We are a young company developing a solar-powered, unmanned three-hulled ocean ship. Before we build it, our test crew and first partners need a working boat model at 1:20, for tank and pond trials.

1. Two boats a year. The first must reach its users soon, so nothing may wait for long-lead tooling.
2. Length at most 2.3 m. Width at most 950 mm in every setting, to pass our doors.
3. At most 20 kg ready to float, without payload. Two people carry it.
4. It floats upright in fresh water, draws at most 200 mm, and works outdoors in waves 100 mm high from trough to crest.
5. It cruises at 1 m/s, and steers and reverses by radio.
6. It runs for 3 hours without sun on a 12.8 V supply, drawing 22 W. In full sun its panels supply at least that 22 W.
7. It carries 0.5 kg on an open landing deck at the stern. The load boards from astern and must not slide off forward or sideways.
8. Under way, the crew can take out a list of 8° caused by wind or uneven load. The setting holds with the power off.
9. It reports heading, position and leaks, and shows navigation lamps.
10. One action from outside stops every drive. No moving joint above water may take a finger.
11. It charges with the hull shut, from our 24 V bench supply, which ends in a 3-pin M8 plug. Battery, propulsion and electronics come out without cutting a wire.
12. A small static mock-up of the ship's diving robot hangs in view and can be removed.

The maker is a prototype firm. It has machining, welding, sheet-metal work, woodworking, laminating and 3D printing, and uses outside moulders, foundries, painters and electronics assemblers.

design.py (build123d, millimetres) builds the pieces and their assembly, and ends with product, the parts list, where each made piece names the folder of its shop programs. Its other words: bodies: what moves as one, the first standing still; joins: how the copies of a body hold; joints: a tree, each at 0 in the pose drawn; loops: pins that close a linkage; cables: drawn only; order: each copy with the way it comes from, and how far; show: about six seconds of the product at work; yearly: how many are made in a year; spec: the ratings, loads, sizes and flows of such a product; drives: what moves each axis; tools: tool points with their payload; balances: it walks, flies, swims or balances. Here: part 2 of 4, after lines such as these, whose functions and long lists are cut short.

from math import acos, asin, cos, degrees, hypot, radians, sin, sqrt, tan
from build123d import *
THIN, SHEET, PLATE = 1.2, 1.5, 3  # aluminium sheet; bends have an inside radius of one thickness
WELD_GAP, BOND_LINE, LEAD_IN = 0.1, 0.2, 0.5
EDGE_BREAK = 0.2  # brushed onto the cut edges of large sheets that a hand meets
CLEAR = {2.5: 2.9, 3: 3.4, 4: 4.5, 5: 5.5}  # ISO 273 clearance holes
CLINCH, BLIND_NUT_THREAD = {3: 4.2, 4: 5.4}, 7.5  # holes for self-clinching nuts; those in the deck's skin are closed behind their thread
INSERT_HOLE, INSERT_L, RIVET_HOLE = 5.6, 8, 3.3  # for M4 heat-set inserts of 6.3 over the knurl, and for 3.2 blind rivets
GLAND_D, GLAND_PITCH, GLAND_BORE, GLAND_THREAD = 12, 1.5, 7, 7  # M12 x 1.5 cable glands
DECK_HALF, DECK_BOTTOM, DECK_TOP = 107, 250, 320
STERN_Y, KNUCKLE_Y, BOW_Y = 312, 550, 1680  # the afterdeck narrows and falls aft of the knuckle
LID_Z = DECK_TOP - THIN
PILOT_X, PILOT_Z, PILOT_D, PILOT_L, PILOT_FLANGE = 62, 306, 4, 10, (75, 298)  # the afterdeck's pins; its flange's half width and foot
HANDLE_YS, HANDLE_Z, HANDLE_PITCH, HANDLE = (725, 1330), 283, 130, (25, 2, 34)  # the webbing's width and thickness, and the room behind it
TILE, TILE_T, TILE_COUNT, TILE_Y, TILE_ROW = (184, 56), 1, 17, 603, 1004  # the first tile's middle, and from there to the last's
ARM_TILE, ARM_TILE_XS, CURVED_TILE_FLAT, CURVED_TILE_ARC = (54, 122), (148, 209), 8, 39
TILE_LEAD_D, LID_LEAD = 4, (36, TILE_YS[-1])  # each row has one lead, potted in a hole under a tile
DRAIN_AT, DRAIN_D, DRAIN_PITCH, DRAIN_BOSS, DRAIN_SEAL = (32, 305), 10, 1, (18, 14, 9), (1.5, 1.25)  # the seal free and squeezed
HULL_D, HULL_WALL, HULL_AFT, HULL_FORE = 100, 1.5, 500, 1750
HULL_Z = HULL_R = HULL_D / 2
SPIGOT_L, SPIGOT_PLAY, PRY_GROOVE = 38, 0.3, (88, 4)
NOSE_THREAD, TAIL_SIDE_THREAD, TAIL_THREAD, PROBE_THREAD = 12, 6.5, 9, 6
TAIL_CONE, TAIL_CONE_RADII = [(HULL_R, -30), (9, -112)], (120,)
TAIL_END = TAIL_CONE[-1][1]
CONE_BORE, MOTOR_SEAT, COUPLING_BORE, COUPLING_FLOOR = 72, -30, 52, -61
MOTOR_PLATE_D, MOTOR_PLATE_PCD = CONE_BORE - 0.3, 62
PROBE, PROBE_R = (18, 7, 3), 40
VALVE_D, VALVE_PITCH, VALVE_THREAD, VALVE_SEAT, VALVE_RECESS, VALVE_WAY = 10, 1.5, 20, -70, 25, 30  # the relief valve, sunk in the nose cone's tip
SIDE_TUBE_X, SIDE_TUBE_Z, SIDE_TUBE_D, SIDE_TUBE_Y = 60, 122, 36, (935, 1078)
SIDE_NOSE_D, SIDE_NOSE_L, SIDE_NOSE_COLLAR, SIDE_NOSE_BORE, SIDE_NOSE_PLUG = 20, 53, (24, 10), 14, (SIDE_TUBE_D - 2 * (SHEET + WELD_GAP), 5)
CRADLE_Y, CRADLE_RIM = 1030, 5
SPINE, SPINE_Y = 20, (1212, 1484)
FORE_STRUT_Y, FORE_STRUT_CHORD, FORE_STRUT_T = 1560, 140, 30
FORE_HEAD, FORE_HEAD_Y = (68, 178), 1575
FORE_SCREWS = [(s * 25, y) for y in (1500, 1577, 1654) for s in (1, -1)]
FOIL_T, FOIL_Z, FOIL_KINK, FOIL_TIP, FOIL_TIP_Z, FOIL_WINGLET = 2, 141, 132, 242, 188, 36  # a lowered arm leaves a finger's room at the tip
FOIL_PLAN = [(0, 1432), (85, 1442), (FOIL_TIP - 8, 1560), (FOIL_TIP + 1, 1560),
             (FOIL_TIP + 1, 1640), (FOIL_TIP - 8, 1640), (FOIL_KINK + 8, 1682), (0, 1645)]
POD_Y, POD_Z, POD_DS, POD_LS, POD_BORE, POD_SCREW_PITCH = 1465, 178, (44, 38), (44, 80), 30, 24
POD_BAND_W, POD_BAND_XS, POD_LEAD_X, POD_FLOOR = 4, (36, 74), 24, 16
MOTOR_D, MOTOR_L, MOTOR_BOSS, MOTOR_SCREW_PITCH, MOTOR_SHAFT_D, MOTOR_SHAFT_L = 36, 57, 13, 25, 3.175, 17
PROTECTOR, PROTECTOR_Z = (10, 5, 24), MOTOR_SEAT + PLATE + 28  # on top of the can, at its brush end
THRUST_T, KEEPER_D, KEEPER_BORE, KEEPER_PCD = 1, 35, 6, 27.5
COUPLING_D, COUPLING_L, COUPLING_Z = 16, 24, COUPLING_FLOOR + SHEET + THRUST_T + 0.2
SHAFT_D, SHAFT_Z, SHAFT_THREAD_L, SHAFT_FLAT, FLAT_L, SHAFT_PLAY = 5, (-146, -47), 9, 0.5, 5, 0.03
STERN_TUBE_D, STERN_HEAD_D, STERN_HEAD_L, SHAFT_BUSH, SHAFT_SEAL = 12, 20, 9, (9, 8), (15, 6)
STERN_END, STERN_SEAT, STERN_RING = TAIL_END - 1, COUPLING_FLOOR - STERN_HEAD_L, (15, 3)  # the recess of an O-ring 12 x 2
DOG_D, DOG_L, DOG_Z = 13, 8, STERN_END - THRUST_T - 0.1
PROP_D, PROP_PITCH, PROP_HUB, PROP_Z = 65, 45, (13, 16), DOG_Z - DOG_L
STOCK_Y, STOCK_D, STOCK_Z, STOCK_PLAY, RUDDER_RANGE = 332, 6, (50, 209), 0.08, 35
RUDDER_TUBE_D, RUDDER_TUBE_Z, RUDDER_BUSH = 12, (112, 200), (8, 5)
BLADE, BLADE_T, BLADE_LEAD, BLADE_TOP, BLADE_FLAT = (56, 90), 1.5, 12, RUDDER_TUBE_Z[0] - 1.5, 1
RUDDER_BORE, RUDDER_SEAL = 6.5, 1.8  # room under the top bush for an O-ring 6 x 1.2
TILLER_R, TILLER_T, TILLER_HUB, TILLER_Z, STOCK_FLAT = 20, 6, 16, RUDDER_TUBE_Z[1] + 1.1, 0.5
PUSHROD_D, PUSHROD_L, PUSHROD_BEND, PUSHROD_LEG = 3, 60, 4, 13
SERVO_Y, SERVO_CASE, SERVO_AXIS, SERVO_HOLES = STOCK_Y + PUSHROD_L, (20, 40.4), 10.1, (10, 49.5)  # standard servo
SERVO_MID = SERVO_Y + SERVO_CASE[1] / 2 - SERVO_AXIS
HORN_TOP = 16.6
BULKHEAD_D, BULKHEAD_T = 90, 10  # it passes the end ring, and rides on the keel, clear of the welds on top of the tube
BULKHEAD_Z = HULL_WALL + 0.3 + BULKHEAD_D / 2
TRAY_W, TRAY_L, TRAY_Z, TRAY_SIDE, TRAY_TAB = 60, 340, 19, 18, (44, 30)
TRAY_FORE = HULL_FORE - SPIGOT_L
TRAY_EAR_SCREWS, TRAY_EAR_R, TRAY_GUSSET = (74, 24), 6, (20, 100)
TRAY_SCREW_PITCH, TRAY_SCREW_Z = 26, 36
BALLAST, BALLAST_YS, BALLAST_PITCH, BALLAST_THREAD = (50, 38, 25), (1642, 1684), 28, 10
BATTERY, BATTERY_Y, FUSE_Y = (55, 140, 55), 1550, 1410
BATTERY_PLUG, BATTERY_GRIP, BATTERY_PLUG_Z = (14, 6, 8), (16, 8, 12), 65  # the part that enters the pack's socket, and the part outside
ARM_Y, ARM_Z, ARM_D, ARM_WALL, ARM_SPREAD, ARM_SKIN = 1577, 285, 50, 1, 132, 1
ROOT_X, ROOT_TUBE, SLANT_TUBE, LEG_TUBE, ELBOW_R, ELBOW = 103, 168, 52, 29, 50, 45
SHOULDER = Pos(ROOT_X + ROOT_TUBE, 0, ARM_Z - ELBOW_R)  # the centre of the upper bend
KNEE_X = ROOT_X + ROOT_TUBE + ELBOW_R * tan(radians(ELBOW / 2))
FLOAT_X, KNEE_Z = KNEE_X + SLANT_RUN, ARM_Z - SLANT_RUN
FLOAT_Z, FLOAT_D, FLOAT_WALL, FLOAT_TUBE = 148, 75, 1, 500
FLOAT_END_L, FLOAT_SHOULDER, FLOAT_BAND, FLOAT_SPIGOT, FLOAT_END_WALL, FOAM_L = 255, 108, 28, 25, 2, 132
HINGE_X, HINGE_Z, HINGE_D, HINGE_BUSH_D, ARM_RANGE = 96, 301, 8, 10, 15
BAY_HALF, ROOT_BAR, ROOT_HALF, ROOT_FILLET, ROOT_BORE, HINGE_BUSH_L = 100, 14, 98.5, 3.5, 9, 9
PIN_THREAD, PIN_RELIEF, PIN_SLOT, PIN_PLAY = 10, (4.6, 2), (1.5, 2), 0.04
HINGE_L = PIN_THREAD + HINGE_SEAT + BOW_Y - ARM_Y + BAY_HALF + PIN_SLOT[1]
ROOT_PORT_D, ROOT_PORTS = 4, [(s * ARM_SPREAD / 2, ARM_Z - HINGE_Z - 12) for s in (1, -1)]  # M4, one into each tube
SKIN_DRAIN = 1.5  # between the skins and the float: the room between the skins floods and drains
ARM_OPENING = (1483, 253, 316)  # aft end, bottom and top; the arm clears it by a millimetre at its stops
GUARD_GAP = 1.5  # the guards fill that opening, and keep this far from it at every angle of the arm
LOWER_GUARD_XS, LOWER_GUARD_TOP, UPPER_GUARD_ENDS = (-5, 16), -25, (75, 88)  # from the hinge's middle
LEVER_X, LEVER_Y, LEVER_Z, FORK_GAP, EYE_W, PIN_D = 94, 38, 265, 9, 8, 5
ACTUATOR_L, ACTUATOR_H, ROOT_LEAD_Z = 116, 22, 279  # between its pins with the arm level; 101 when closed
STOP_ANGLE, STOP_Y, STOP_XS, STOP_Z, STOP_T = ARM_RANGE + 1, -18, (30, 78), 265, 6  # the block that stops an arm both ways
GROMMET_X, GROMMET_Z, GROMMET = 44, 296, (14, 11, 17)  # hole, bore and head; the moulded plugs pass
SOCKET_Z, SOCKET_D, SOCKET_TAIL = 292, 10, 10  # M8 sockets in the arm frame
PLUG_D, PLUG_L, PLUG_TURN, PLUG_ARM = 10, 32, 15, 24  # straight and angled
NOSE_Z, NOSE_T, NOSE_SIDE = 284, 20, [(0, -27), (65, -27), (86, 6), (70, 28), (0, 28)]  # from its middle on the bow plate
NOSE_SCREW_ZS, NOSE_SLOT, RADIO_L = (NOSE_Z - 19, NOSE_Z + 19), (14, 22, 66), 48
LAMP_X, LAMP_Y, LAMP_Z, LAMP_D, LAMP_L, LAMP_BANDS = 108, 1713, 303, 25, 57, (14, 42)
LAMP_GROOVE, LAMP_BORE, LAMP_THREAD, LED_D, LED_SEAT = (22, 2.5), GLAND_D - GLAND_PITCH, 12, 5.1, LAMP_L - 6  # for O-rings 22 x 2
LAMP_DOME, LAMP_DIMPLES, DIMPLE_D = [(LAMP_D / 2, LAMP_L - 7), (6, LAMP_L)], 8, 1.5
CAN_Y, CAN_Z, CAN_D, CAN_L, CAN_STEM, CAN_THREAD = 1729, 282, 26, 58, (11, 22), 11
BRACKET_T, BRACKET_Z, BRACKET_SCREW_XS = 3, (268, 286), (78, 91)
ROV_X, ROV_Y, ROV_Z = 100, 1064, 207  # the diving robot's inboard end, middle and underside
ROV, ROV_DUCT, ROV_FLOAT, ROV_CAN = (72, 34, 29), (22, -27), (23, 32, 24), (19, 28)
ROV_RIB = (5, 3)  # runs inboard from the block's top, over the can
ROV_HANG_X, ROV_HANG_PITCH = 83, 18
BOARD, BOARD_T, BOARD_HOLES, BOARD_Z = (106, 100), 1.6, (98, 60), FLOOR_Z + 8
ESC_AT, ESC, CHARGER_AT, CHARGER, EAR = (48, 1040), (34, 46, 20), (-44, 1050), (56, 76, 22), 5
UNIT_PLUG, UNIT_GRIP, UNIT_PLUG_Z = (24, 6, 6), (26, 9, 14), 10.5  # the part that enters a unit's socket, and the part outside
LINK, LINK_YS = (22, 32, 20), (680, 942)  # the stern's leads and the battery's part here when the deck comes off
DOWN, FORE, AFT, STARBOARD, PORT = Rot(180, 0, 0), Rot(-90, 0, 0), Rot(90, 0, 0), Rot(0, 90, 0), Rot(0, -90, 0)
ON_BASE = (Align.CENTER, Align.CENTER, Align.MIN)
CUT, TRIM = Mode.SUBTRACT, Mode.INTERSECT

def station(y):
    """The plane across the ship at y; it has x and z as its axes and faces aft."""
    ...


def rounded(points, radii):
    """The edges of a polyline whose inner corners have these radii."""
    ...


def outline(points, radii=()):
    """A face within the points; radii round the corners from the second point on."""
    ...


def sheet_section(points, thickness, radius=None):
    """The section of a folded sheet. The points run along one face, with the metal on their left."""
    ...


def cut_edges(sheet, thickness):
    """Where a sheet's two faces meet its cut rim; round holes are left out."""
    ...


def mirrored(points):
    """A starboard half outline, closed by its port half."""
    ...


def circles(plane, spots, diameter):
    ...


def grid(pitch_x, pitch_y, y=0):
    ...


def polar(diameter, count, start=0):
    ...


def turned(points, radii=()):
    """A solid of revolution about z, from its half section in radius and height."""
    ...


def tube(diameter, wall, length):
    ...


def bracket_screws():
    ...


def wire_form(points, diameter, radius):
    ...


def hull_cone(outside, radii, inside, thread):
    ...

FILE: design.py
def make_hull_tail_cone():
    """Aluminium, so that the motor's heat goes through its plate straight to the water."""
    ring, recess = STERN_RING[0], STERN_SEAT - STERN_RING[1]
    steps = [(STERN_TUBE_D, TAIL_END), (STERN_TUBE_D, recess), (ring, recess), (ring, STERN_SEAT), (STERN_HEAD_D, STERN_SEAT),
             (STERN_HEAD_D, COUPLING_FLOOR), (COUPLING_BORE, COUPLING_FLOOR), (COUPLING_BORE, MOTOR_SEAT), (CONE_BORE, MOTOR_SEAT),
             (CONE_BORE, SPIGOT_L - 1), (CONE_BORE + 2, SPIGOT_L)]
    with BuildPart() as cone:
        add(hull_cone(TAIL_CONE, TAIL_CONE_RADII, [(d / 2, z) for d, z in steps], TAIL_SIDE_THREAD))
        extrude(circles(Plane.XY.offset(MOTOR_SEAT), polar(MOTOR_PLATE_PCD, 3, 90), 3), -TAIL_THREAD, mode=CUT)  # M3
        extrude(circles(Plane.XY.offset(COUPLING_FLOOR), polar(KEEPER_PCD, 3, 30), 3), -TAIL_THREAD, mode=CUT)  # M3
        extrude(circles(Plane.XY.offset(SPIGOT_L), [(0, PROBE_R)], 3), -PROBE_THREAD, mode=CUT)  # M3
    return cone.part


def make_stern_tube():
    """From its aft end; the head holds the lip seal, the bore two bushes and grease. Sealant beds it, and keeps it off the aluminium."""
    neck = STERN_SEAT - STERN_END
    top, r, head, seal = neck + STERN_HEAD_L, STERN_TUBE_D / 2 - 0.04, STERN_HEAD_D / 2 - 0.1, SHAFT_SEAL[0] / 2
    return turned([(SHAFT_BUSH[0] / 2 + 0.3, 0), (r - 0.4, 0), (r, 1), (r, neck), (head, neck), (head, top),
                   (seal + 0.3, top), (seal, top - 0.5), (seal, top - SHAFT_SEAL[1] - 0.5),
                   (SHAFT_BUSH[0] / 2, top - SHAFT_SEAL[1] - 0.5), (SHAFT_BUSH[0] / 2, 0.3)])


def make_stern_keeper():
    """Holds the stern tube and its seal against the thrust ahead, and bears the thrust astern."""
    with BuildPart() as keeper:
        with BuildSketch():
            Circle(KEEPER_D / 2)
            Circle(KEEPER_BORE / 2, mode=CUT)
            with Locations(*polar(KEEPER_PCD, 3, 30)):
                Circle(CLEAR[3] / 2, mode=CUT)
        extrude(amount=SHEET)
    return keeper.part


def make_motor_plate():
    with BuildPart() as plate:
        with BuildSketch():
            Circle(MOTOR_PLATE_D / 2)
            Circle(MOTOR_BOSS / 2 + 0.1, mode=CUT)
            with Locations(*polar(MOTOR_SCREW_PITCH, 2), *polar(MOTOR_PLATE_PCD, 3, 90)):
                Circle(CLEAR[3] / 2, mode=CUT)
        extrude(amount=PLATE)
    return plate.part


def shaft_flats():
    """The middles of the flats under the set screws of the drive dog and the coupling."""
    return [DOG_Z - DOG_L / 2 - SHAFT_Z[0], COUPLING_Z + 5 - SHAFT_Z[0]]


def make_propeller_shaft():
    length, r = SHAFT_Z[1] - SHAFT_Z[0], (SHAFT_D - SHAFT_PLAY) / 2
    with BuildPart() as shaft:
        add(turned([(0, 0), (1.5, 0), (2, 0.5), (2, SHAFT_THREAD_L), (r - 0.3, SHAFT_THREAD_L), (r, SHAFT_THREAD_L + 0.8),  # M4
                    (r, length - 0.4), (r - 0.4, length), (0, length)]))
        with Locations(*[(SHAFT_D / 2 - SHAFT_FLAT, 0, z) for z in shaft_flats()]):
            Box(2, SHAFT_D, FLAT_L, align=(Align.MIN, Align.CENTER, Align.CENTER), mode=CUT)
    return shaft.part


def make_hull_bulkhead():
    with BuildPart() as bulkhead:
        with BuildSketch():
            Circle(BULKHEAD_D / 2)
            with Locations((0, TRAY_SCREW_Z - BULKHEAD_Z)):
                with GridLocations(TRAY_SCREW_PITCH, 0, 2, 1):
                    Circle(4 / 2, mode=CUT)  # M4
            with Locations((0, 18)):
                RectangleRounded(56, 30, 14, mode=CUT)
        extrude(amount=BULKHEAD_T)
    return bulkhead.part


def make_battery_tray():
    """The origin is under its forward end. The sides rise to two ears, by which it hangs on the nose cone."""
    half, fold, reach = TRAY_W / 2, 2 * SHEET, TRAY_EAR_SCREWS[0] / 2 + TRAY_EAR_R
    low, high = (HULL_Z - TRAY_Z + s * (TRAY_EAR_SCREWS[1] / 2 + TRAY_EAR_R) for s in (-1, 1))
    with BuildPart() as tray:
        with BuildSketch(station(-fold - 2)):
            add(sheet_section([(-half, high), (-half, 0), (half, 0), (half, high)], SHEET))
        extrude(amount=TRAY_L - 2 * fold - 4)
        with BuildSketch(Plane.YZ):
            add(outline([(-TRAY_L, TRAY_SIDE), (-TRAY_GUSSET[1], TRAY_SIDE), (-TRAY_GUSSET[0], high), (-TRAY_L, high)]))
        extrude(amount=half, both=True, mode=CUT)
        with BuildSketch(Plane.XY.offset(low)):
            add(sheet_section([(reach, 0), (half - SHEET, 0), (half - SHEET, -10)], SHEET))
            mirror(about=Plane.YZ)
        extrude(amount=high - low)
        fillet([edge for edge in tray.edges().filter_by(Axis.Y) if abs(edge.center().X) > reach - 0.1], TRAY_EAR_R)
        extrude(circles(station(0), grid(*TRAY_EAR_SCREWS, HULL_Z - TRAY_Z), CLEAR[4]), SHEET, mode=CUT)
        with BuildSketch(Plane.YZ):
            add(sheet_section([(-TRAY_L, TRAY_TAB[1]), (-TRAY_L, 0), (10 - TRAY_L, 0)], SHEET))
        extrude(amount=TRAY_TAB[0] / 2, both=True)
        extrude(circles(station(-TRAY_L), [(s * TRAY_SCREW_PITCH / 2, TRAY_SCREW_Z - TRAY_Z) for s in (1, -1)], CLEAR[4]), -SHEET, mode=CUT)
        with BuildSketch():  # the ballast lies right forward; the arms set the rest of the trim
            with Locations(*[(s * BALLAST_PITCH / 2, y - TRAY_FORE) for y in BALLAST_YS for s in (1, -1)]):
                Circle(CLEAR[5] / 2)
            with Locations((0, FUSE_Y - TRAY_FORE)):
                Circle(CLINCH[3] / 2)
        extrude(amount=SHEET, mode=CUT)
    return tray.part


def make_ballast_block():
    with BuildPart() as block:
        Box(*BALLAST, align=ON_BASE)
        extrude(circles(Plane.XY, polar(BALLAST_PITCH, 2), 5), BALLAST_THREAD, mode=CUT)  # M5
    return block.part


# Fittings on the lower hull


def make_side_tube():
    """A duct, open at both ends: it floods and drains."""
    return tube(SIDE_TUBE_D, SHEET, SIDE_TUBE_Y[1] - SIDE_TUBE_Y[0])


def make_side_tube_nose():
    (plug, deep), (collar, wide) = SIDE_NOSE_PLUG, SIDE_NOSE_COLLAR
    neck = SIDE_NOSE_L - wide
    steps = [(SIDE_NOSE_BORE, -deep), (plug, -deep), (plug, 0), (SIDE_TUBE_D, 0), (SIDE_TUBE_D, PLATE), (SIDE_NOSE_D, PLATE), (SIDE_NOSE_D, neck),
             (collar, neck), (collar, SIDE_NOSE_L - 1), (collar - 2, SIDE_NOSE_L), (SIDE_NOSE_BORE, SIDE_NOSE_L)]
    return turned([(d / 2, z) for d, z in steps])


def make_tube_cradle():
    rim = SIDE_TUBE_D / 2 + CRADLE_RIM
    with BuildPart() as cradle:
        with BuildSketch():
            with Locations((0, SIDE_TUBE_Z)):
                SlotCenterToCenter(2 * SIDE_TUBE_X, 2 * rim)
            add(outline(mirrored([(35, 72), (SIDE_TUBE_X + 10, SIDE_TUBE_Z - rim + 3)])))
            with Locations((0, HULL_Z)):
                Circle(HULL_R + WELD_GAP, mode=CUT)
            with Locations((SIDE_TUBE_X, SIDE_TUBE_Z), (-SIDE_TUBE_X, SIDE_TUBE_Z)):
                Circle(SIDE_TUBE_D / 2 + WELD_GAP, mode=CUT)
        extrude(amount=PLATE)
    return cradle.part


def make_hull_spine():
    with BuildPart() as spine:
        with BuildSketch():
            RectangleRounded(SPINE, SPINE, 2)
            RectangleRounded(SPINE - 2 * SHEET, SPINE - 2 * SHEET, 2 - SHEET, mode=CUT)
        extrude(amount=SPINE_Y[1] - SPINE_Y[0])
    return spine.part


def fore_strut_radius():
    return (FORE_STRUT_CHORD**2 + FORE_STRUT_T**2) / (4 * FORE_STRUT_T)


def make_fore_strut_skin():
    """One half of the lens-shaped strut; the origin is on the keel under its middle."""
    outer = fore_strut_radius()
    centre = FORE_STRUT_T / 2 - outer
    half = degrees(acos((WELD_GAP / 2 - centre) / (outer - SHEET)))
    stations = [FORE_STRUT_CHORD * k / 12 for k in range(-6, 7)]
    foot = [(y, HULL_Z + sqrt((HULL_R + WELD_GAP) ** 2 - (centre + sqrt((outer - SHEET) ** 2 - y**2)) ** 2)) for y in stations]
    with BuildPart() as skin:
        with BuildSketch(Plane((centre, 0, 0), (cos(radians(half)), -sin(radians(half)), 0), (-sin(radians(half)), -cos(radians(half)), 0))):
            with Locations((outer, HULL_D - 10)):
                Rectangle(SHEET, DECK_BOTTOM - PLATE - HULL_D + 10, align=(Align.MAX, Align.MIN))
        revolve(axis=Axis((centre, 0, 0), (0, 0, 1)), revolution_arc=2 * half)
        with BuildSketch(Plane.YZ):  # the foot is cut square, and its inner edge stands on the hull
            with BuildLine():
                Spline(*foot)
                Polyline(foot[0], (foot[0][0], 0), (foot[-1][0], 0), foot[-1])
            make_face()
        extrude(amount=FORE_STRUT_T, both=True, mode=CUT)
    return skin.part


def make_fore_strut_head():
    with BuildPart() as head:
        with BuildSketch():
            with Locations((0, FORE_HEAD_Y)):
                RectangleRounded(*FORE_HEAD, 8)
            with Locations(*FORE_SCREWS, (0, FORE_STRUT_Y)):  # the middle hole vents the strut
                Circle(CLEAR[4] / 2, mode=CUT)
        extrude(amount=-PLATE)
    return head.part


def make_bow_foil():
    side = [(FOIL_KINK, FOIL_Z), (FOIL_TIP, FOIL_TIP_Z), (FOIL_TIP, FOIL_TIP_Z - FOIL_WINGLET)]
    top = rounded([(x, FORE_STRUT_Y - 150, z) for x, z in side[::-1] + [(-x, z) for x, z in side]], [2 * FOIL_T, FOIL_T, FOIL_T, 2 * FOIL_T])
    plan, radius = Solid.extrude(outline(mirrored(FOIL_PLAN)), (0, 0, DECK_BOTTOM)), fore_strut_radius()
    with BuildPart() as foil:
        thicken(Shell([(Face.extrude(edge, (0, 300, 0)) & plan).face() for edge in top]), -FOIL_T)  # the edges are cut square
        with BuildSketch():
            with Locations((FORE_STRUT_T / 2 - radius, FORE_STRUT_Y)):
                Circle(radius + WELD_GAP)
            with Locations((radius - FORE_STRUT_T / 2, FORE_STRUT_Y)):
                Circle(radius + WELD_GAP, mode=TRIM)
        extrude(amount=FOIL_TIP_Z, mode=CUT)
    return foil.part


def make_pod_lug():
    """The origin is on the pod's axis."""
    fore, low = FORE_STRUT_Y - FORE_STRUT_CHORD / 2 - POD_Y + 3.2, FOIL_Z - POD_Z
    with BuildPart() as lug:
        with BuildSketch():
            add(outline([(-22, low), (fore, low), (fore, 22), (-22, 22)], [0, 0, 20]))
            with GridLocations(0, POD_SCREW_PITCH, 1, 2):
                Circle(CLEAR[4] / 2, mode=CUT)
        extrude(amount=PLATE / 2, both=True)
    return lug.part


def make_compass_pod():
    (wide, slim), (step, end) = (d / 2 - 0.1 for d in POD_DS), POD_LS
    with BuildPart() as pod:
        add(turned([(0, 0), (wide - 1, 0), (wide, 1), (wide, step - 1), (wide - 1, step), (slim, step), (slim, end - 0.5), (slim - 0.5, end),
                    (POD_BORE / 2 + 0.5, end), (POD_BORE / 2, end - 0.5), (POD_BORE / 2, POD_FLOOR), (0, POD_FLOOR)]))
        extrude(circles(Plane.XY, polar(POD_SCREW_PITCH, 2), INSERT_HOLE), INSERT_L + 2, mode=CUT)  # for M4 heat-set inserts
        extrude(circles(Plane.YZ, [(0, POD_LEAD_X)], 4), -wide, mode=CUT)  # the lead is potted in
    return pod.part


def make_pod_cap():
    plug, rim = POD_BORE / 2 - 0.15, POD_DS[1] / 2
    return turned([(0, -8), (plug - 0.5, -8), (plug, -7), (plug, 0), (rim, 0), (rim, 2), (rim - 2, 4), (0, 4)])


def make_wide_pod_band():
    return tube(POD_DS[0] + 2, 1, POD_BAND_W)


def make_slim_pod_band():
    return tube(POD_DS[1] + 2, 1, POD_BAND_W)


# Steering


def make_rudder_tube():
    length, (bush, deep) = RUDDER_TUBE_Z[1] - RUDDER_TUBE_Z[0], RUDDER_BUSH
    seal = length - deep - RUDDER_SEAL
    bore = [(bush + 2 * LEAD_IN, length), (bush, length - LEAD_IN), (bush, seal), (RUDDER_BORE, seal),
            (RUDDER_BORE, deep + 0.5), (bush, deep + 0.5), (bush, LEAD_IN), (bush + 2 * LEAD_IN, 0)]
    return turned([(RUDDER_TUBE_D / 2, 0), (RUDDER_TUBE_D / 2, length), *[(d / 2, z) for d, z in bore]])


def make_rudder_stock():
    """Ground under size: it keeps 0.1 of play in the pressed-in bushes, and 0.06 when they are soaked."""
    length = STOCK_Z[1] - STOCK_Z[0]
    with BuildPart() as stock:
        Cylinder((STOCK_D - STOCK_PLAY) / 2, length, align=ON_BASE)
        chamfer(stock.edges().filter_by(GeomType.CIRCLE), LEAD_IN - STOCK_PLAY / 2)
        with Locations((STOCK_D / 2 - BLADE_FLAT, 0, 0)):  # the blade is silver-soldered on this flat
            Box(STOCK_D, STOCK_D, BLADE_TOP - STOCK_Z[0], align=(Align.MIN, Align.CENTER, Align.MIN), mode=CUT)
        with Locations((0, STOCK_FLAT - STOCK_D / 2, TILLER_Z + TILLER_T / 2 - STOCK_Z[0])):
            Box(STOCK_D, 2, FLAT_L, align=(Align.CENTER, Align.MAX, Align.CENTER), mode=CUT)
    return stock.part


def make_rudder_blade():
    """The origin is on the stock's flat, at the top edge."""
    aft = BLADE_LEAD - BLADE[0]
    with BuildPart() as blade:
        with BuildSketch():
            add(outline([(0, 0), (BLADE_LEAD, 0), (BLADE_LEAD, -BLADE[1]), (aft + 14, -BLADE[1]), (aft, 0)], [3, 12, 12, 3]))
        extrude(amount=BLADE_T)
    return blade.part


def make_tiller():
    with BuildPart() as tiller:
        with BuildSketch():
            Circle(TILLER_HUB / 2)
            with Locations((TILLER_R / 2, 0)):
                SlotCenterToCenter(TILLER_R, 10)
            Circle(STOCK_D / 2, mode=CUT)
            with Locations((TILLER_R, 0)):
                Circle(PUSHROD_D / 2 + 0.05, mode=CUT)
        extrude(amount=TILLER_T)
        extrude(circles(Plane.XZ, [(0, TILLER_T / 2)], 3), TILLER_HUB, mode=CUT)  # M3
    return tiller.part


def make_pushrod():
    return wire_form([(0, 0, -PUSHROD_LEG), (0, 0, 0), (0, PUSHROD_L, 0), (0, PUSHROD_L, -PUSHROD_LEG)], PUSHROD_D, PUSHROD_BEND)


# Arms and floats: both arms are alike; x is measured from the ship's centre line


def root_face():
    """The root flange's outboard face, from the hinge."""
    return Plane.YZ.offset(ROOT_X - HINGE_X)


def root_outline():
    """The arm's section, and the hinge bar that stands out at both ends of it."""
    with BuildSketch() as plate:
        with Locations((0, ARM_Z - HINGE_Z)):
            SlotCenterToCenter(ARM_SPREAD, ARM_D + 2 * ARM_SKIN)
        Rectangle(2 * ROOT_HALF, ROOT_BAR)
        fillet([v for v in plate.vertices() if abs(abs(v.Y) - ROOT_BAR / 2) < 1e-6 and abs(v.X) < ROOT_HALF - 1], ROOT_FILLET)
    return plate.sketch


def make_root_flange():
    """Closes the arm, and carries its hinge bar and the actuator's fork. The origin is on the hinge."""
    face, root = root_face(), ROOT_BAR / 2
    with BuildPart() as flange:
        with BuildSketch(face):
            add(root_outline())
        extrude(amount=-PLATE)
        with BuildSketch(face) as bar:
            Rectangle(2 * ROOT_HALF, ROOT_BAR)
            with Locations((LEVER_Y, 0)):
                with GridLocations(FORK_GAP + PLATE, 0, 2, 1):
                    Rectangle(PLATE, HINGE_Z - LEVER_Z + 5, align=(Align.CENTER, Align.MAX))
            fillet([v for v in bar.vertices() if abs(v.Y + root) < 1e-6 and abs(v.X) < ROOT_HALF - 1], ROOT_FILLET)
        extrude(amount=-ROOT_BAR)
        extrude(circles(face, [(0, ROOT_LEAD_Z - HINGE_Z)], GROMMET[0]), -PLATE, mode=CUT)
        extrude(circles(face, ROOT_PORTS, ROOT_PORT_D), -PLATE, mode=CUT)  # M4: vents for welding, then the float's test ports and drains
        extrude(circles(station(LEVER_Y), [(LEVER_X - HINGE_X, LEVER_Z - HINGE_Z)], PIN_D + 0.1), FORK_GAP, both=True, mode=CUT)
        with Locations(Pos(0, ROOT_HALF, 0) * FORE, Pos(0, -ROOT_HALF, 0) * AFT):
            CounterBoreHole(ROOT_BORE / 2, HINGE_BUSH_D / 2, HINGE_BUSH_L + 1, ROOT_HALF)  # H7 seats for the bushes
    return flange.part


def arm_seat():
    """What a guard leaves free: the root flange and the arm outboard of it, with a bond line all round."""
    with BuildPart() as seat:
        with BuildSketch(root_face().offset(BOND_LINE)):
            add(root_outline())
            offset(amount=BOND_LINE)
        extrude(amount=-PLATE - 2 * BOND_LINE)
        with BuildSketch(root_face().offset(BOND_LINE)):
            with Locations((0, ARM_Z - HINGE_Z)):
                SlotCenterToCenter(ARM_SPREAD, ARM_D + 2 * (ARM_SKIN + BOND_LINE))
        extrude(amount=ARM_D)
        Box(*[size + 2 * BOND_LINE for size in (ROOT_BAR, 2 * ROOT_HALF, ROOT_BAR)])
    return seat.part


def make_lower_root_guard():
    """Turned about the hinge, which is its origin, so that its gap to the cheek neither takes a finger nor closes. It hooks behind the flange."""
    radius, half = HINGE_Z - ARM_OPENING[1] - GUARD_GAP, ARM_Y - ARM_OPENING[0] - GUARD_GAP
    (inboard, outboard), corner = LOWER_GUARD_XS, ARM_D / 2 - GUARD_GAP
    plate, under = ROOT_X - PLATE - HINGE_X, ARM_Z - ARM_D / 2 - ARM_SKIN - HINGE_Z
    with BuildPart() as guard:
        with BuildSketch():
            add(outline([(0, -half), (radius, -half), (radius, half), (0, half)], [corner, corner]))
        revolve(axis=Axis.Y, revolution_arc=180)
        with Locations((inboard, 0, LOWER_GUARD_TOP)):
            Box(outboard - inboard, 2 * BAY_HALF, radius, align=(Align.MIN, Align.CENTER, Align.MAX), mode=TRIM)
        add(arm_seat(), mode=CUT)
        with BuildSketch(root_face().offset(-PLATE)):  # room for the fork and the rod's eye
            with Locations((0, ARM_Z - HINGE_Z)):
                SlotCenterToCenter(ARM_SPREAD - 10, ARM_D + 2 * (ARM_SKIN + GUARD_GAP))
        extrude(amount=-ROOT_BAR, mode=CUT)
        with BuildSketch(station(STOP_Y)):  # a notch for the stop horn's heel and its block; its floor follows the horn
            add(outline([(plate, under), (plate - 5, under - 3), (plate - 5, -radius), (inboard, -radius), (inboard, under)]))
        extrude(amount=STOP_T / 2 + 1, both=True, mode=CUT)
    return guard.part


def make_upper_root_guard():
    """Closes the opening over the arm in the same way. It straddles the flange's top edge."""
    radius, tip, (full, half) = LID_Z - HINGE_Z - GUARD_GAP, DECK_HALF - THIN - HINGE_X, UPPER_GUARD_ENDS
    with BuildPart() as guard:
        with BuildSketch(Plane.YZ):
            add(outline(mirrored([(half, 0), (half, tip), (full, radius)]), [0, 20, 20]))
        revolve(axis=Axis.Y, revolution_arc=90)
        add(arm_seat(), mode=CUT)
    return guard.part


def make_hinge_pin():
    """It goes in from the bow, right through the arm's root, and screws against its shoulder in the boss."""
    r, (relief, width), (slot, deep) = (HINGE_D - PIN_PLAY) / 2, PIN_RELIEF, PIN_SLOT
    with BuildPart() as pin:
        add(turned([(0, 0), (2.4, 0), (3, 0.6), (3, PIN_THREAD - width), (relief / 2, PIN_THREAD - width), (relief / 2, PIN_THREAD),  # M6
                    (r - 0.3, PIN_THREAD), (r, PIN_THREAD + 0.8), (r, HINGE_L - LEAD_IN), (r - LEAD_IN, HINGE_L), (0, HINGE_L)]))
        with Locations((0, 0, HINGE_L - deep)):
            Box(slot, HINGE_D, deep, align=ON_BASE, mode=CUT)
    return pin.part


def make_stop_horn():
    """The origin is on the hinge. Toe and heel are drawn where they meet the stop block, and swung back to level."""
    top, end, plate, bar = STOP_Z - HINGE_Z, STOP_XS[1] - HINGE_X, ROOT_X - PLATE - HINGE_X, ROOT_BAR / 2

    def swung(points, angle):
        return [tuple(Vector(*point).rotate(Axis.Z, angle))[:2] for point in points]

    toe = swung([(end - 28, top + 8), (end - 28, top), (end - 18, top), (end - 12, top + 3), (end + 16, top + 5)], -STOP_ANGLE)
    heel = swung([(end, top + 2), (end, top - 6), (end + 5, top - 6)], STOP_ANGLE)
    with BuildPart() as horn:
        with BuildSketch():
            add(outline([(plate, -bar), (-bar, -bar), *toe, *heel, (plate, ARM_Z - ARM_D / 2 - HINGE_Z)], [0, 3, 1, 0, 0, 3, 0, 1]))
        extrude(amount=PLATE / 2, both=True)
    return horn.part


def make_root_tube():
    return tube(ARM_D, ARM_WALL, ROOT_TUBE)


def make_slant_tube():
    return tube(ARM_D, ARM_WALL, SLANT_TUBE)


def make_leg_tube():
    return tube(ARM_D, ARM_WALL, LEG_TUBE)


def arm_skin(side, brushed):
    """The skin over (1) or under (-1) the two tubes."""
    out, shift = side * ARM_D / 2, side * ARM_D / 2 * tan(radians(ELBOW / 2))
    foot = FLOAT_Z + sqrt(FLOAT_D**2 - ARM_D**2) / 2 + SKIN_DRAIN
    line = [(ROOT_X, ARM_Z + out), (KNEE_X + shift, ARM_Z + out), (FLOAT_X + out, KNEE_Z + shift), (FLOAT_X + out, foot)]
    with BuildPart() as skin:
        with BuildSketch(station(0)):
            add(sheet_section(line[::side], ARM_SKIN, ELBOW_R + out - ARM_SKIN * (side < 0)))
        extrude(amount=ARM_SPREAD / 2, both=True)
        if brushed:
            chamfer(cut_edges(skin, ARM_SKIN), EDGE_BREAK)
    return skin.part


def arm_tile_places():
    """The middle of each flat tile's underside, from the root out."""
    top = ARM_D / 2 + ARM_SKIN
    return [*[Pos(x, 0, ARM_Z + top) for x in ARM_TILE_XS], SHOULDER * Rot(0, ELBOW, 0) * Pos(SLANT_TUBE / 2 - 1, 0, ELBOW_R + top)]


def make_arm_top_skin(brushed=True):
    with BuildPart() as skin:
        add(arm_skin(1, brushed))
        extrude(circles(Plane(arm_tile_places()[0]), [(0, 0)], TILE_LEAD_D), -ARM_SKIN, mode=CUT)
    return skin.part


def make_arm_under_skin(brushed=True):
    return arm_skin(-1, brushed)

def make_float_tube():
    with BuildPart() as float_tube:
        with Locations((0, 0, -FLOAT_TUBE / 2)):
            add(tube(FLOAT_D, FLOAT_WALL, FLOAT_TUBE))
        extrude(circles(Plane.XZ, [(0, ARM_SPREAD / 2), (0, -ARM_SPREAD / 2)], ARM_D + 2 * WELD_GAP), FLOAT_D, mode=CUT)
    return float_tube.part


def make_float_end():
    r, plug, wall = FLOAT_D / 2, FLOAT_D / 2 - FLOAT_WALL - 0.15, FLOAT_END_WALL
    outside = [(plug - 0.8, -FLOAT_SPIGOT), (plug, 2 - FLOAT_SPIGOT), (plug, 0), (r + 0.4, 0), (r + 0.4, FLOAT_BAND), (r, FLOAT_BAND),
               (r, FLOAT_SHOULDER), (16, FLOAT_END_L - 50), (1.5, FLOAT_END_L), (0, FLOAT_END_L)]
    inside = [(0, FLOAT_END_L - 10), (16 - wall, FLOAT_END_L - 50), (r - wall, FLOAT_SHOULDER), (r - wall, 8), (plug - wall, 3),
              (plug - wall, -FLOAT_SPIGOT)]
    return turned(outside + inside, [0, 0, 0, 0, 0, 400, 900, 1.5, 0, 0, 500, 400])


def make_float_foam():
    with BuildPart() as foam:
        Cylinder(FLOAT_D / 2 - FLOAT_WALL, FOAM_L, align=ON_BASE)
    return foam.part


# Nose, lamps and diving robot


def make_bow_nose():
    """The stem that ends the deck. It is plastic, and houses the aerials."""
    with BuildPart() as nose:
        with BuildSketch(Plane.YZ):
            add(outline(NOSE_SIDE, [6, 6, 6]))
        extrude(amount=NOSE_T / 2, both=True)
        chamfer([edge for face in nose.faces().filter_by(Axis.X) for edge in face.edges() if edge.center().Y > 1], 1.2)
        with BuildSketch(station(0)):
            RectangleRounded(*NOSE_SLOT[:2], 2)
        extrude(amount=-NOSE_SLOT[2], mode=CUT)
        extrude(circles(station(0), [(0, 0)], GROMMET[0] + 2), -4, mode=CUT)  # room for the grommet's barbs
        extrude(circles(station(0), [(0, z - NOSE_Z) for z in NOSE_SCREW_ZS], INSERT_HOLE), -INSERT_L - 2, mode=CUT)  # for M4 heat-set inserts
    return nose.part


def make_starboard_lamp_bracket():
    low, high = BRACKET_Z
    with BuildPart() as bracket:
        with BuildSketch(Plane.XY.offset(low)):
            add(sheet_section([(BRACKET_SCREW_XS[0] - 7, BOW_Y), (LAMP_X, BOW_Y), (LAMP_X, LAMP_Y)], BRACKET_T))
        extrude(amount=high - low)
        with BuildSketch(Plane.YZ.offset(LAMP_X)):
            add(outline([(LAMP_Y - 20, low), (CAN_Y + 8, low), (CAN_Y + 8, CAN_Z + 6), (LAMP_Y + 8, LAMP_Z + 10),
                         (LAMP_Y - 11, LAMP_Z + 10), (LAMP_Y - 11, high), (LAMP_Y - 20, high)], [8, 8, 8, 8, 3]))
        extrude(amount=-BRACKET_T)
        extrude(circles(Plane.YZ.offset(LAMP_X), [(LAMP_Y, LAMP_Z)], GLAND_D + 0.2), -BRACKET_T, mode=CUT)
        extrude(circles(Plane.YZ.offset(LAMP_X), [(CAN_Y, CAN_Z)], CLEAR[4]), -BRACKET_T, mode=CUT)
        extrude(circles(station(BOW_Y), bracket_screws()[:2], CLEAR[3]), -BRACKET_T, mode=CUT)
    return bracket.part


def make_port_lamp_bracket():
    return mirror(make_starboard_lamp_bracket(), Plane.YZ)


def lamp_dimples():
    """A ring of planes on the dome's cone, each facing out."""
    first, last = (Vector(r, 0, z) for r, z in LAMP_DOME)
    plane = Plane((first + last) / 2, (0, 1, 0), Vector(0, 1, 0).cross(last - first))
    return [Plane(Rot(0, 0, 360 * k / LAMP_DIMPLES) * plane.location) for k in range(LAMP_DIMPLES)]


def make_lamp_housing():
    r, (groove, width) = LAMP_D / 2, LAMP_GROOVE
    bore = [(LED_D, LAMP_L), (LED_D, LED_SEAT), (LAMP_BORE, LED_SEAT), (LAMP_BORE, LAMP_THREAD), (GLAND_D, LAMP_THREAD), (GLAND_D, 0)]  # M12 x 1.5
    with BuildPart() as housing:
        add(turned([(r - 4, 0), (r, 5), *LAMP_DOME, *[(d / 2, z) for d, z in bore]], [6, 8, 4]))
        for z in LAMP_BANDS:
            with Locations((0, 0, z - width / 2)):
                add(tube(LAMP_D, (LAMP_D - groove) / 2, width), mode=CUT)
        for plane in lamp_dimples():
            extrude(circles(plane, [(0, 0)], DIMPLE_D), DIMPLE_D, both=True, mode=CUT)
    return housing.part


def make_bow_can():
    r, (stem, neck) = CAN_D / 2, CAN_STEM
    return turned([(2, 0), (stem / 2, 0), (stem / 2, neck), (r - 2, neck), (r, neck + 2), (r, CAN_L - 2), (r - 2, CAN_L),
                   (0, CAN_L), (0, CAN_THREAD), (2, CAN_THREAD)])  # M4


def make_diver_frame():
    """The black frame of the miniature diving robot, with its thruster ducts, mast and hanger."""
    (length, width, height), (duct, duct_y) = ROV, ROV_DUCT
    hang, top = ROV_HANG_X - ROV_X, DECK_BOTTOM - ROV_Z
    with BuildPart() as frame:
        Box(length, width, height, align=(Align.MIN, Align.CENTER, Align.MIN))
        fillet(frame.edges().filter_by(Axis.X).group_by(Axis.Z)[0], 5)
        with Locations((length / 2, 0, 0)):  # open below
            Box(length - 20, width - 8, height - 3, align=ON_BASE, mode=CUT)
        for y, diameter in ((duct_y, duct), (width / 2 + 4, 12)):
            with BuildSketch(Plane.YZ.offset(2)):
                with Locations((y, height / 2)):
                    Circle(diameter / 2)
                    Circle(diameter / 2 - 2.5, mode=CUT)
            extrude(amount=length - 4)
        with BuildSketch(Plane.XZ):  # the hanger, and the post behind the pressure can
            add(outline([(0, height - 12), (19, height - 12), (19, height + 21), (11, height + 21), (11, top), (hang - 6, top),
                         (hang - 6, height), (-12, height)]))
        extrude(amount=width / 2 - 2, both=True)
        extrude(circles(Plane.XY.offset(height - 1), [(17, 2 - width / 2)], 6), 41)
        extrude(circles(Plane.XY.offset(top), [(hang, k * ROV_HANG_PITCH / 2) for k in (-1, 1)], CLEAR[3]), height - top, mode=CUT)
        extrude(circles(Plane.YZ.offset(length), diver_screws(), 1.8), -8, mode=CUT)
    return frame.part


def diver_screws():
    return [(-9, 9), (9, 22)]


def make_diver_block():
    with BuildPart() as block:
        Box(*ROV_FLOAT, align=(Align.MIN, Align.CENTER, Align.MIN))
        chamfer(block.edges().filter_by(Axis.X).group_by(Axis.Z)[-1], 4)
        fillet(block.faces().sort_by(Axis.X)[-1].edges().group_by(Axis.Z)[-1], 3)
        with Locations((0, 0, ROV_FLOAT[2])):
            Box(ROV_CAN[1] - BOND_LINE, *ROV_RIB, align=(Align.MAX, Align.CENTER, Align.MAX))
    return block.part


def make_diver_can():
    r, length = ROV_CAN[0] / 2, ROV_CAN[1]
    return turned([(0, 0), (r - 0.8, 0), (r, 0.8), (r, length - 0.8), (r - 0.8, length), (0, length)])


def make_diver_plate():
    with BuildPart() as plate:
        with BuildSketch():
            with Locations((0, ROV[2] / 2 + 1)):
                RectangleRounded(ROV[1] - 4, ROV[2] - 4, 1.5)
            with Locations(*diver_screws()):
                Circle(1.2, mode=CUT)
        extrude(amount=THIN)
    return plate.part


def make_helm_board():
    with BuildPart() as board:
        with BuildSketch():
            Rectangle(*BOARD)
            with Locations(*grid(*BOARD_HOLES)):
                Circle(1.6, mode=CUT)
        extrude(amount=BOARD_T)
    return board.part


# Bought parts, to their catalogue sizes


def make_button_screw(d, length):
    """ISO 7380"""
    head, high, key = {3: (5.7, 1.65, 2), 4: (7.6, 2.2, 2.5), 5: (9.5, 2.75, 3)}[d]
    with BuildPart() as screw:
        add(turned([(0, -length), (0.38 * d, -length), (d / 2, 0.12 * d - length), (d / 2, 0), (head / 2, 0),
                    (head / 2, 0.15 * high), (0.38 * head, 0.72 * high), (0.2 * head, high), (0, high)]))
        with BuildSketch(Plane.XY.offset(high)):
            RegularPolygon(key / 2, 6, major_radius=False)
        extrude(amount=-0.6 * high, mode=CUT)
    return screw.part


def make_tapping_screw(d, length):
    return turned([(0, -length), (0.3, -length), (d / 2, 0.8 * d - length), (d / 2, 0), (0.95 * d, 0), (0.95 * d, 0.45 * d),
                   (0.6 * d, 0.8 * d), (0, 0.8 * d)])


def make_set_screw(d, length):
    """ISO 4026"""
    with BuildPart() as screw:
        add(turned([(0, -length), (0.38 * d, -length), (d / 2, 0.12 * d - length), (d / 2, 0), (0, 0)]))
        with BuildSketch():
            RegularPolygon(d / 4, 6, major_radius=False)
        extrude(amount=-0.4 * length, mode=CUT)
    return screw.part


def make_nut(d, flats, high, collar=0):
    with BuildPart() as nut:
        with BuildSketch():
            RegularPolygon(flats / 2, 6, major_radius=False)
        extrude(amount=high)
        if collar:
            Cylinder(0.47 * flats, high + collar, align=ON_BASE)
        Hole(d / 2)
    return nut.part


def make_clinch_nut(d):
    body, high = {3: (6.3, 1.5), 4: (7.9, 2)}[d]
    return turned([(d / 2, -0.9), (CLINCH[d] / 2, -0.9), (CLINCH[d] / 2, 0), (body / 2, 0), (body / 2, high), (d / 2, high)])


def make_blind_nut():
    """A self-clinching M3 nut with a closed end."""
    r, floor = CLINCH[3] / 2, BLIND_NUT_THREAD - 0.9
    return turned([(1.5, -0.9), (r, -0.9), (r, 0), (3.15, 0), (3.15, 3), (2.2, 3), (2.2, floor + 2), (0, floor + 2), (0, floor), (1.5, floor)])


def make_blind_rivet():
    """3.2, with a closed end, as set in two sheets."""
    grip = 2 * SHEET
    return turned([(0, 0.5), (1, 0.5), (1, 1.3), (2.2, 1.1), (3.35, 0.45), (3.35, 0), (1.6, 0), (1.6, -grip), (2.3, -grip), (2.3, -grip - 1.8),
                   (1.6, -grip - 3), (1.6, -grip - 4.5), (0, -grip - 4.5)])


def make_drain_plug():
    """DIN 908"""
    with BuildPart() as plug:
        add(turned([(0, -8), (DRAIN_D / 2 - 0.7, -8), (DRAIN_D / 2, -7.3), (DRAIN_D / 2, 0), (7, 0), (7, 2.5), (6.5, 3), (0, 3)]))
        with BuildSketch(Plane.XY.offset(3)):
            RegularPolygon(2.5, 6, major_radius=False)
        extrude(amount=-5, mode=CUT)
    return plug.part


def make_vent():
    """The air goes in under the cap and through a membrane"""
    with BuildPart() as vent:
        add(turned([(0, -2), (3, -2), (3, -GLAND_THREAD), (GLAND_D / 2, -GLAND_THREAD), (GLAND_D / 2, 0), (7.5, 0), (7.5, 7), (6, 8), (0, 8)]))
        with BuildSketch():
            RegularPolygon(8.5, 6, major_radius=False)
        extrude(amount=4)
    return vent.part


def make_relief_valve():
    """Its head seals on z = 0. The knob pulls the poppet open by hand, and unscrews for a test pump; the inside is left out"""
    r = VALVE_D / 2
    with BuildPart() as valve:
        add(turned([(0, 2), (2.5, 2), (2.5, -VALVE_THREAD), (r - 0.9, -VALVE_THREAD), (r, 0.9 - VALVE_THREAD), (r, 0), (8, 0), (8, 6), (6.5, 6),
                    (6.5, 10), (2, 10), (2, 13), (5, 13), (5, 15), (4, 16), (0, 16)]))
        with BuildSketch(Plane.XY.offset(1)):
            RegularPolygon(8.1, 6, major_radius=False)
            Circle(r, mode=CUT)
        extrude(amount=5)
    return valve.part


def make_pilot_pin():
    """Stud-welded by its flange at z = 0, so that the aft frame needs no hole."""
    r = PILOT_D / 2
    return turned([(0, 0), (r + 0.75, 0), (r + 0.75, 0.7), (r, 0.7), (r, PILOT_L - LEAD_IN), (r - LEAD_IN, PILOT_L), (0, PILOT_L)])


def make_ring(bore, outside, high):
    return tube(outside, (outside - bore) / 2, high)


def make_insert():
    """As set: its knurl has melted into the hole's wall"""
    return turned([(2, -INSERT_L), (INSERT_HOLE / 2, -INSERT_L), (INSERT_HOLE / 2, 0), (2, 0)])


def make_o_ring(bore, cord):
    with BuildPart() as ring:
        Torus((bore + cord) / 2, cord / 2)
    return ring.part


def make_flanged_bush(bore, outside, length, flange):
    """The flange is 1 thick and seats on z = 0. It is drawn free: 0.06 tight in its H7 seat, which closes the bore to 0.02 over size (E10)."""
    r, seat = bore / 2 + 0.05, outside / 2 + 0.03
    return turned([(r, -length), (outside / 2 - 0.3, -length), (seat, 0.5 - length), (seat, 0), (flange / 2, 0),
                   (flange / 2, 1), (r + 0.3, 1), (r, 0.7)])


def make_shaft_bush():
    r, outside, length = SHAFT_D / 2 + 0.01, SHAFT_BUSH[0] + 0.04, SHAFT_BUSH[1]  # 0.04 tight in its seat
    return turned([(r + 0.3, 0), (outside / 2 - 0.3, 0), (outside / 2, 0.3), (outside / 2, length - 0.3), (outside / 2 - 0.3, length),
                   (r + 0.3, length), (r, length - 0.3), (r, 0.3)])


def make_shaft_seal():
    r, (outside, width) = SHAFT_D / 2, SHAFT_SEAL
    return turned([(r + 1.2, 0), (outside / 2, 0), (outside / 2, width), (outside / 2 - 1.3, width), (outside / 2 - 1.3, 1.7),
                   (r + 1.8, 1.7), (r + 1.8, width - 0.4), (r + 1.1, width - 0.4), (r - 0.2, 0.72 * width)])


def make_clevis_pin():
    grip, r = FORK_GAP + 2 * PLATE + 0.3, PIN_D / 2
    return turned([(0, 1.5), (r + 1.5, 1.5), (r + 1.5, 0), (r, 0), (r, -grip), (1.6, -grip), (1.6, -grip - 0.65), (r, -grip - 0.65),
                   (r, -grip - 1.8), (r - 0.4, -grip - 2.2), (0, -grip - 2.2)])


def make_e_clip():
    """DIN 6799, 3.2; open toward +x."""
    with BuildPart() as clip:
        with BuildSketch():
            Circle(3.5)
            Circle(1.6, mode=CUT)
            Rectangle(4, 2.7, align=(Align.MIN, Align.CENTER), mode=CUT)
        extrude(amount=0.6)
    return clip.part


def make_cable_gland(thread=GLAND_THREAD):
    with BuildPart() as gland:
        add(turned([(GLAND_BORE / 2, -thread), (GLAND_D / 2, -thread), (GLAND_D / 2, 0), (7.5, 0), (7.5, 5), (6.2, 5), (6.2, 7), (7.5, 7),
                    (7.5, 17), (5.5, 21), (GLAND_BORE / 2, 21)]))
        for z, high in ((1, 4), (8, 7)):
            with BuildSketch(Plane.XY.offset(z)):
                RegularPolygon(7.6, 6, major_radius=False)
                Circle(6, mode=CUT)
            extrude(amount=high)
    return gland.part


def make_panel_socket():
    """M8, rear mount: its flange seats on z = 0 and the plug comes from +z."""
    r = SOCKET_D / 2
    return turned([(0, -SOCKET_TAIL), (2.5, -SOCKET_TAIL), (2.5, -7), (r, -7), (r, -2), (6.5, -2), (6.5, 0), (r, 0), (r, 7.6), (r - 0.4, 8),
                   (4, 8), (4, 1), (0, 1)])


def make_cable_plug(length=PLUG_L):
    """M8, moulded: the end of its threaded ring lies on z = 0."""
    r = PLUG_D / 2
    return turned([(0, 0), (3.6, 0), (4, 0.4), (4, 6.5), (r, 6.5), (r, length - 1), (r - 1, length), (0, length)])


def make_angled_plug():
    """The lead leaves along +x."""
    with BuildPart() as plug:
        add(make_cable_plug(PLUG_TURN + PLUG_D / 2 + 1))
        extrude(circles(Plane.YZ, [(0, PLUG_TURN)], PLUG_D - 2), PLUG_ARM)
    return plug.part


def make_snap_bush(hole, bore, head):
    """The head seats on z = 0; four slit fingers catch behind the plate."""
    r, tip = hole / 2, -PLATE - 3
    with BuildPart() as bush:
        add(turned([(bore / 2, 0), (bore / 2, tip), (r - 0.5, tip), (r + 0.5, -PLATE - 0.1), (r, -PLATE - 0.1), (r, 0), (head / 2, 0),
                    (head / 2, 1.5), (bore / 2, 1.5)], [0.4, 0, 0, 0, 0, 0, 0.7, 0.7]))
        for turn in (45, 135):
            Box(head, 1, -tip, rotation=(0, 0, turn), align=(Align.CENTER, Align.CENTER, Align.MAX), mode=CUT)
    return bush.part


def make_tube_plug():
    with BuildPart() as plug:
        with BuildSketch():
            RectangleRounded(SPINE, SPINE, 2)
        extrude(amount=12)
        chamfer(plug.faces().sort_by(Axis.Z)[-1].edges(), 1.5)
        with BuildSketch():
            RectangleRounded(SPINE - 2 * SHEET, SPINE - 2 * SHEET, 1)
        extrude(amount=-12)
    return plug.part


def make_elbow():
    """A butt-weld elbow; it starts along +x and turns down."""
    with BuildPart() as elbow:
        with BuildSketch(Plane.YZ):
            Circle(ARM_D / 2)
            Circle(ARM_D / 2 - ARM_WALL, mode=CUT)
        revolve(axis=Axis((0, 0, -ELBOW_R), (0, 1, 0)), revolution_arc=ELBOW)
    return elbow.part


def make_tile(size):
    with BuildPart() as tile:
        Box(*size, TILE_T, align=ON_BASE)
    return tile.part


def make_curved_tile():
    """A flexible laminate as it lies on the arm's shoulder; the origin is at the middle of the bend."""
    radius = ELBOW_R + ARM_D / 2 + ARM_SKIN
    with BuildPart() as tile:
        with BuildSketch(Plane.YZ):
            with Locations((0, radius)):
                Rectangle(ARM_TILE[1], TILE_T, align=(Align.CENTER, Align.MIN))
        revolve(axis=Axis.Y, revolution_arc=CURVED_TILE_ARC)
        with Locations((0, 0, radius)):
            Box(CURVED_TILE_FLAT, ARM_TILE[1], TILE_T, align=(Align.MAX, Align.CENTER, Align.MIN))
    return tile.part


def make_drive_motor():
    """The face is at z = 0, the can toward +z."""
    with BuildPart() as motor:
        add(turned([(MOTOR_SHAFT_D / 2 + 0.02, -4.5), (MOTOR_BOSS / 2, -4.5), (MOTOR_BOSS / 2, 0), (MOTOR_D / 2, 0), (MOTOR_D / 2, MOTOR_L),
                    (MOTOR_BOSS / 2, MOTOR_L), (MOTOR_BOSS / 2, MOTOR_L + 3), (0, MOTOR_L + 3), (0, 10), (MOTOR_SHAFT_D / 2 + 0.02, 10)],
                    [0, 0, 1, 1]))
        extrude(circles(Plane.XY, polar(MOTOR_SCREW_PITCH, 2), 3), 4, mode=CUT)
        with Locations((12, 0, MOTOR_L), (-12, 0, MOTOR_L)):
            Box(0.6, 4, 6, align=ON_BASE)
    return motor.part


def make_motor_protector():
    """In its saddle, on the motor's axis."""
    width, height, length = PROTECTOR
    with BuildPart() as protector:
        with BuildSketch():
            with Locations((0, -MOTOR_D / 2)):
                RectangleRounded(width, 2 * height, 1.5)
            Circle(MOTOR_D / 2 + 0.05, mode=CUT)
        extrude(amount=length)
    return protector.part


def make_motor_shaft():
    with BuildPart() as shaft:
        with Locations((0, 0, -MOTOR_SHAFT_L)):
            Cylinder(MOTOR_SHAFT_D / 2, MOTOR_SHAFT_L + 9.9, align=ON_BASE)
        with Locations((MOTOR_SHAFT_D / 2 - 0.4, 0, -MOTOR_SHAFT_L)):
            Box(1, 4, 11, align=(Align.MIN, Align.CENTER, Align.MIN), mode=CUT)
    return shaft.part


def make_coupling():
    r, step = COUPLING_D / 2, SHAFT_Z[1] - COUPLING_Z
    with BuildPart() as coupling:
        add(turned([(SHAFT_D / 2, 0), (r, 0), (r, COUPLING_L), (MOTOR_SHAFT_D / 2, COUPLING_L), (MOTOR_SHAFT_D / 2, step), (SHAFT_D / 2, step)]))
        for z in (9.5, 12, 14.5):
            with Locations((0, 0, z - 0.3)):
                add(tube(COUPLING_D, 2, 0.6), mode=CUT)
        extrude(circles(Plane.YZ, [(0, 5), (0, COUPLING_L - 5)], 3), r, mode=CUT)
    return coupling.part


def make_drive_dog():
    with BuildPart() as dog:
        add(tube(DOG_D, (DOG_D - SHAFT_D) / 2, DOG_L))
        with GridLocations(9.5, 0, 2, 1):
            Box(3, 2.4, 2.5, align=(Align.CENTER, Align.CENTER, Align.MAX))
        extrude(circles(Plane.YZ, [(0, DOG_L / 2)], 3), DOG_D, mode=CUT)
    return dog.part


def make_propeller():
    """Three right-handed blades; the hub runs from z = 0 aft."""
    hub, length = PROP_HUB
    with BuildPart() as blade:
        for radius, chord, thick in ((5, 11, 2.4), (12, 17, 2), (20, 23, 1.6), (27, 20, 1.2), (PROP_D / 2 - 0.3, 7, 0.8)):
            with BuildSketch(Plane.YZ.offset(radius)):
                with Locations((0, -length / 2 - 1)):
                    SlotOverall(chord, thick, rotation=degrees(asin(PROP_PITCH / hypot(PROP_PITCH, radius * radians(360)))))
        loft()
    with BuildPart() as propeller:
        with Locations((0, 0, -length)):
            Cylinder(hub / 2, length, align=ON_BASE)
        with PolarLocations(0, 3):
            add(blade.part)
        Hole(SHAFT_D / 2)
        Box(hub, 2.5, 5.4, mode=CUT)
    return propeller.part


def make_servo_case():
    """The ears lie on z = 0, the output is on the z axis."""
    mid = SERVO_MID - SERVO_Y
    with BuildPart() as case:
        with BuildSketch(Plane.XY.offset(-26.7)):
            with Locations((0, mid)):
                RectangleRounded(*SERVO_CASE, 1)
        extrude(amount=36.7)
        with BuildSketch():
            with Locations((0, mid)):
                RectangleRounded(SERVO_CASE[0], 54.5, 1.5)
            with Locations(*grid(*SERVO_HOLES, mid)):
                Circle(CLEAR[3] / 2, mode=CUT)
        extrude(amount=2.5)
        extrude(circles(Plane.XY.offset(10), [(0, 0)], 13), 1.6)
        extrude(circles(Plane.XY.offset(11.6), [(0, 0)], 6), -4, mode=CUT)
    return case.part


def make_servo_horn():
    with BuildPart() as horn:
        extrude(circles(Plane.XY.offset(7.7), [(0, 0)], 5.9), 5)
        extrude(circles(Plane.XY.offset(12), [(0, 0)], 9), HORN_TOP - 12)
        with BuildSketch(Plane.XY.offset(HORN_TOP)):
            with Locations((TILLER_R / 2, 0)):
                SlotCenterToCenter(TILLER_R, 7.5)
            with Locations((TILLER_R, 0)):
                Circle(PUSHROD_D / 2 + 0.05, mode=CUT)
        extrude(amount=-2)
        extrude(circles(Plane.XY.offset(HORN_TOP), [(0, 0)], 5.4), 1.4)
    return horn.part


def make_actuator_case():
    """The rear eye is at the origin, the rod leaves along +x."""
    with BuildPart() as case:
        with BuildSketch(Plane.XZ):
            with Locations((5, 0)):
                SlotCenterToCenter(10, 12)
            Circle(PIN_D / 2 + 0.05, mode=CUT)
        extrude(amount=EYE_W / 2, both=True)
        with BuildSketch(Plane.YZ.offset(9)):
            with Locations((10, 0)):
                RectangleRounded(42, ACTUATOR_H, 8)
        extrude(amount=23)
        extrude(circles(Plane.YZ.offset(32), [(20.5, 0)], 19), 40)
        extrude(circles(Plane.YZ.offset(32), [(0, 0)], 20), 58)
        extrude(circles(Plane.YZ.offset(90), [(0, 0)], 12.1), -75, mode=CUT)
    return case.part


def make_actuator_rod():
    """Its eye is at the origin."""
    with BuildPart() as rod:
        extrude(circles(Plane.YZ.offset(-9), [(0, 0)], 12), -76)
        with BuildSketch(Plane.XZ):
            with Locations((-5, 0)):
                SlotCenterToCenter(10, 10)
            Circle(PIN_D / 2 + 0.05, mode=CUT)
        extrude(amount=EYE_W / 2, both=True)
    return rod.part


def make_block(size, radius=3):
    with BuildPart() as block:
        with BuildSketch():
            RectangleRounded(*size[:2], radius)
        extrude(amount=size[2])
    return block.part


def make_battery():
    with BuildPart() as battery:
        add(make_block(BATTERY))
        with BuildSketch(station(-BATTERY[1] / 2)):
            with Locations((0, BATTERY_PLUG_Z - TRAY_Z - SHEET)):
                RectangleRounded(*BATTERY_PLUG[:2], 2)
        extrude(amount=-BATTERY_PLUG[2], mode=CUT)
    return battery.part


def make_coded_plug(tongue, grip):
    """The grip stands on z = 0; the tongue is 0.04 tight in its socket."""
    with BuildPart() as plug:
        add(make_block(grip, 2))
        with BuildSketch():
            RectangleRounded(tongue[0] + 0.04, tongue[1] + 0.04, 2)
        extrude(amount=0.5 - tongue[2])
    return plug.part


def make_link():
    """An in-line plug in its socket, drawn as one"""
    with BuildPart() as link:
        add(make_block(LINK, 2))
        with Locations((0, 0, LINK[2])):
            Box(LINK[0], 1, 2, mode=CUT)
    return link.part


def make_eared_unit(size, fins=0):
    with BuildPart() as unit:
        add(make_block(size))
        with BuildSketch():
            SlotCenterToCenter(size[1] + 2 * EAR, 9, rotation=90)
            with GridLocations(0, size[1] + 2 * EAR, 1, 2):
                Circle(CLEAR[3] / 2, mode=CUT)
        extrude(amount=3)
        for s in (1, -1):  # a socket in each end
            with BuildSketch(station(s * size[1] / 2)):
                with Locations((0, UNIT_PLUG_Z)):
                    RectangleRounded(*UNIT_PLUG[:2], 2)
            extrude(amount=s * UNIT_PLUG[2], mode=CUT)
        if fins:
            with Locations((0, 0, size[2])):
                with GridLocations(4, 0, fins, 1):
                    Box(2.2, size[1], 10, mode=CUT)
    return unit.part


def make_fuse_holder():
    with BuildPart() as holder:
        with Locations((0, 18, 0)):
            add(make_block((30, 22, 30)))
        with BuildSketch():
            with Locations((0, 5)):
                SlotCenterToCenter(10, 10, rotation=90)
            Circle(CLEAR[3] / 2, mode=CUT)
        extrude(amount=3)
    return holder.part


def make_carrying_handle():
    """Webbing with an eyelet at each end; the origin lies between them, on the deck's side."""
    (wide, thick, room), end = HANDLE, HANDLE_PITCH / 2
    half = [(end + 10, 0), (end - 11, 0), (end - 20, room)]
    with BuildPart() as handle:
        with BuildSketch(Plane.YZ):
            add(sheet_section([(-y, z) for y, z in half] + half[::-1], thick, 4))
        extrude(amount=wide / 2, both=True)
        extrude(circles(Plane.XY, [(0, end), (0, -end)], CLEAR[3]), thick, mode=CUT)
    return handle.part


def make_battery_strap():
    side = [(0, 0), (TRAY_W / 2, 0), (TRAY_W / 2, TRAY_SIDE), (BATTERY[0] / 2, SHEET + BATTERY[2])]
    with BuildPart() as strap:
        with BuildSketch(station(0)):
            add(outline(mirrored(side)))
            offset(amount=1.2)
            add(outline(mirrored(side)), mode=CUT)
        extrude(amount=8, both=True)
    return strap.part


def make_leak_probe():
    with BuildPart() as probe:
        add(make_block(PROBE, 2))
        Hole(CLEAR[3] / 2)
    return probe.part
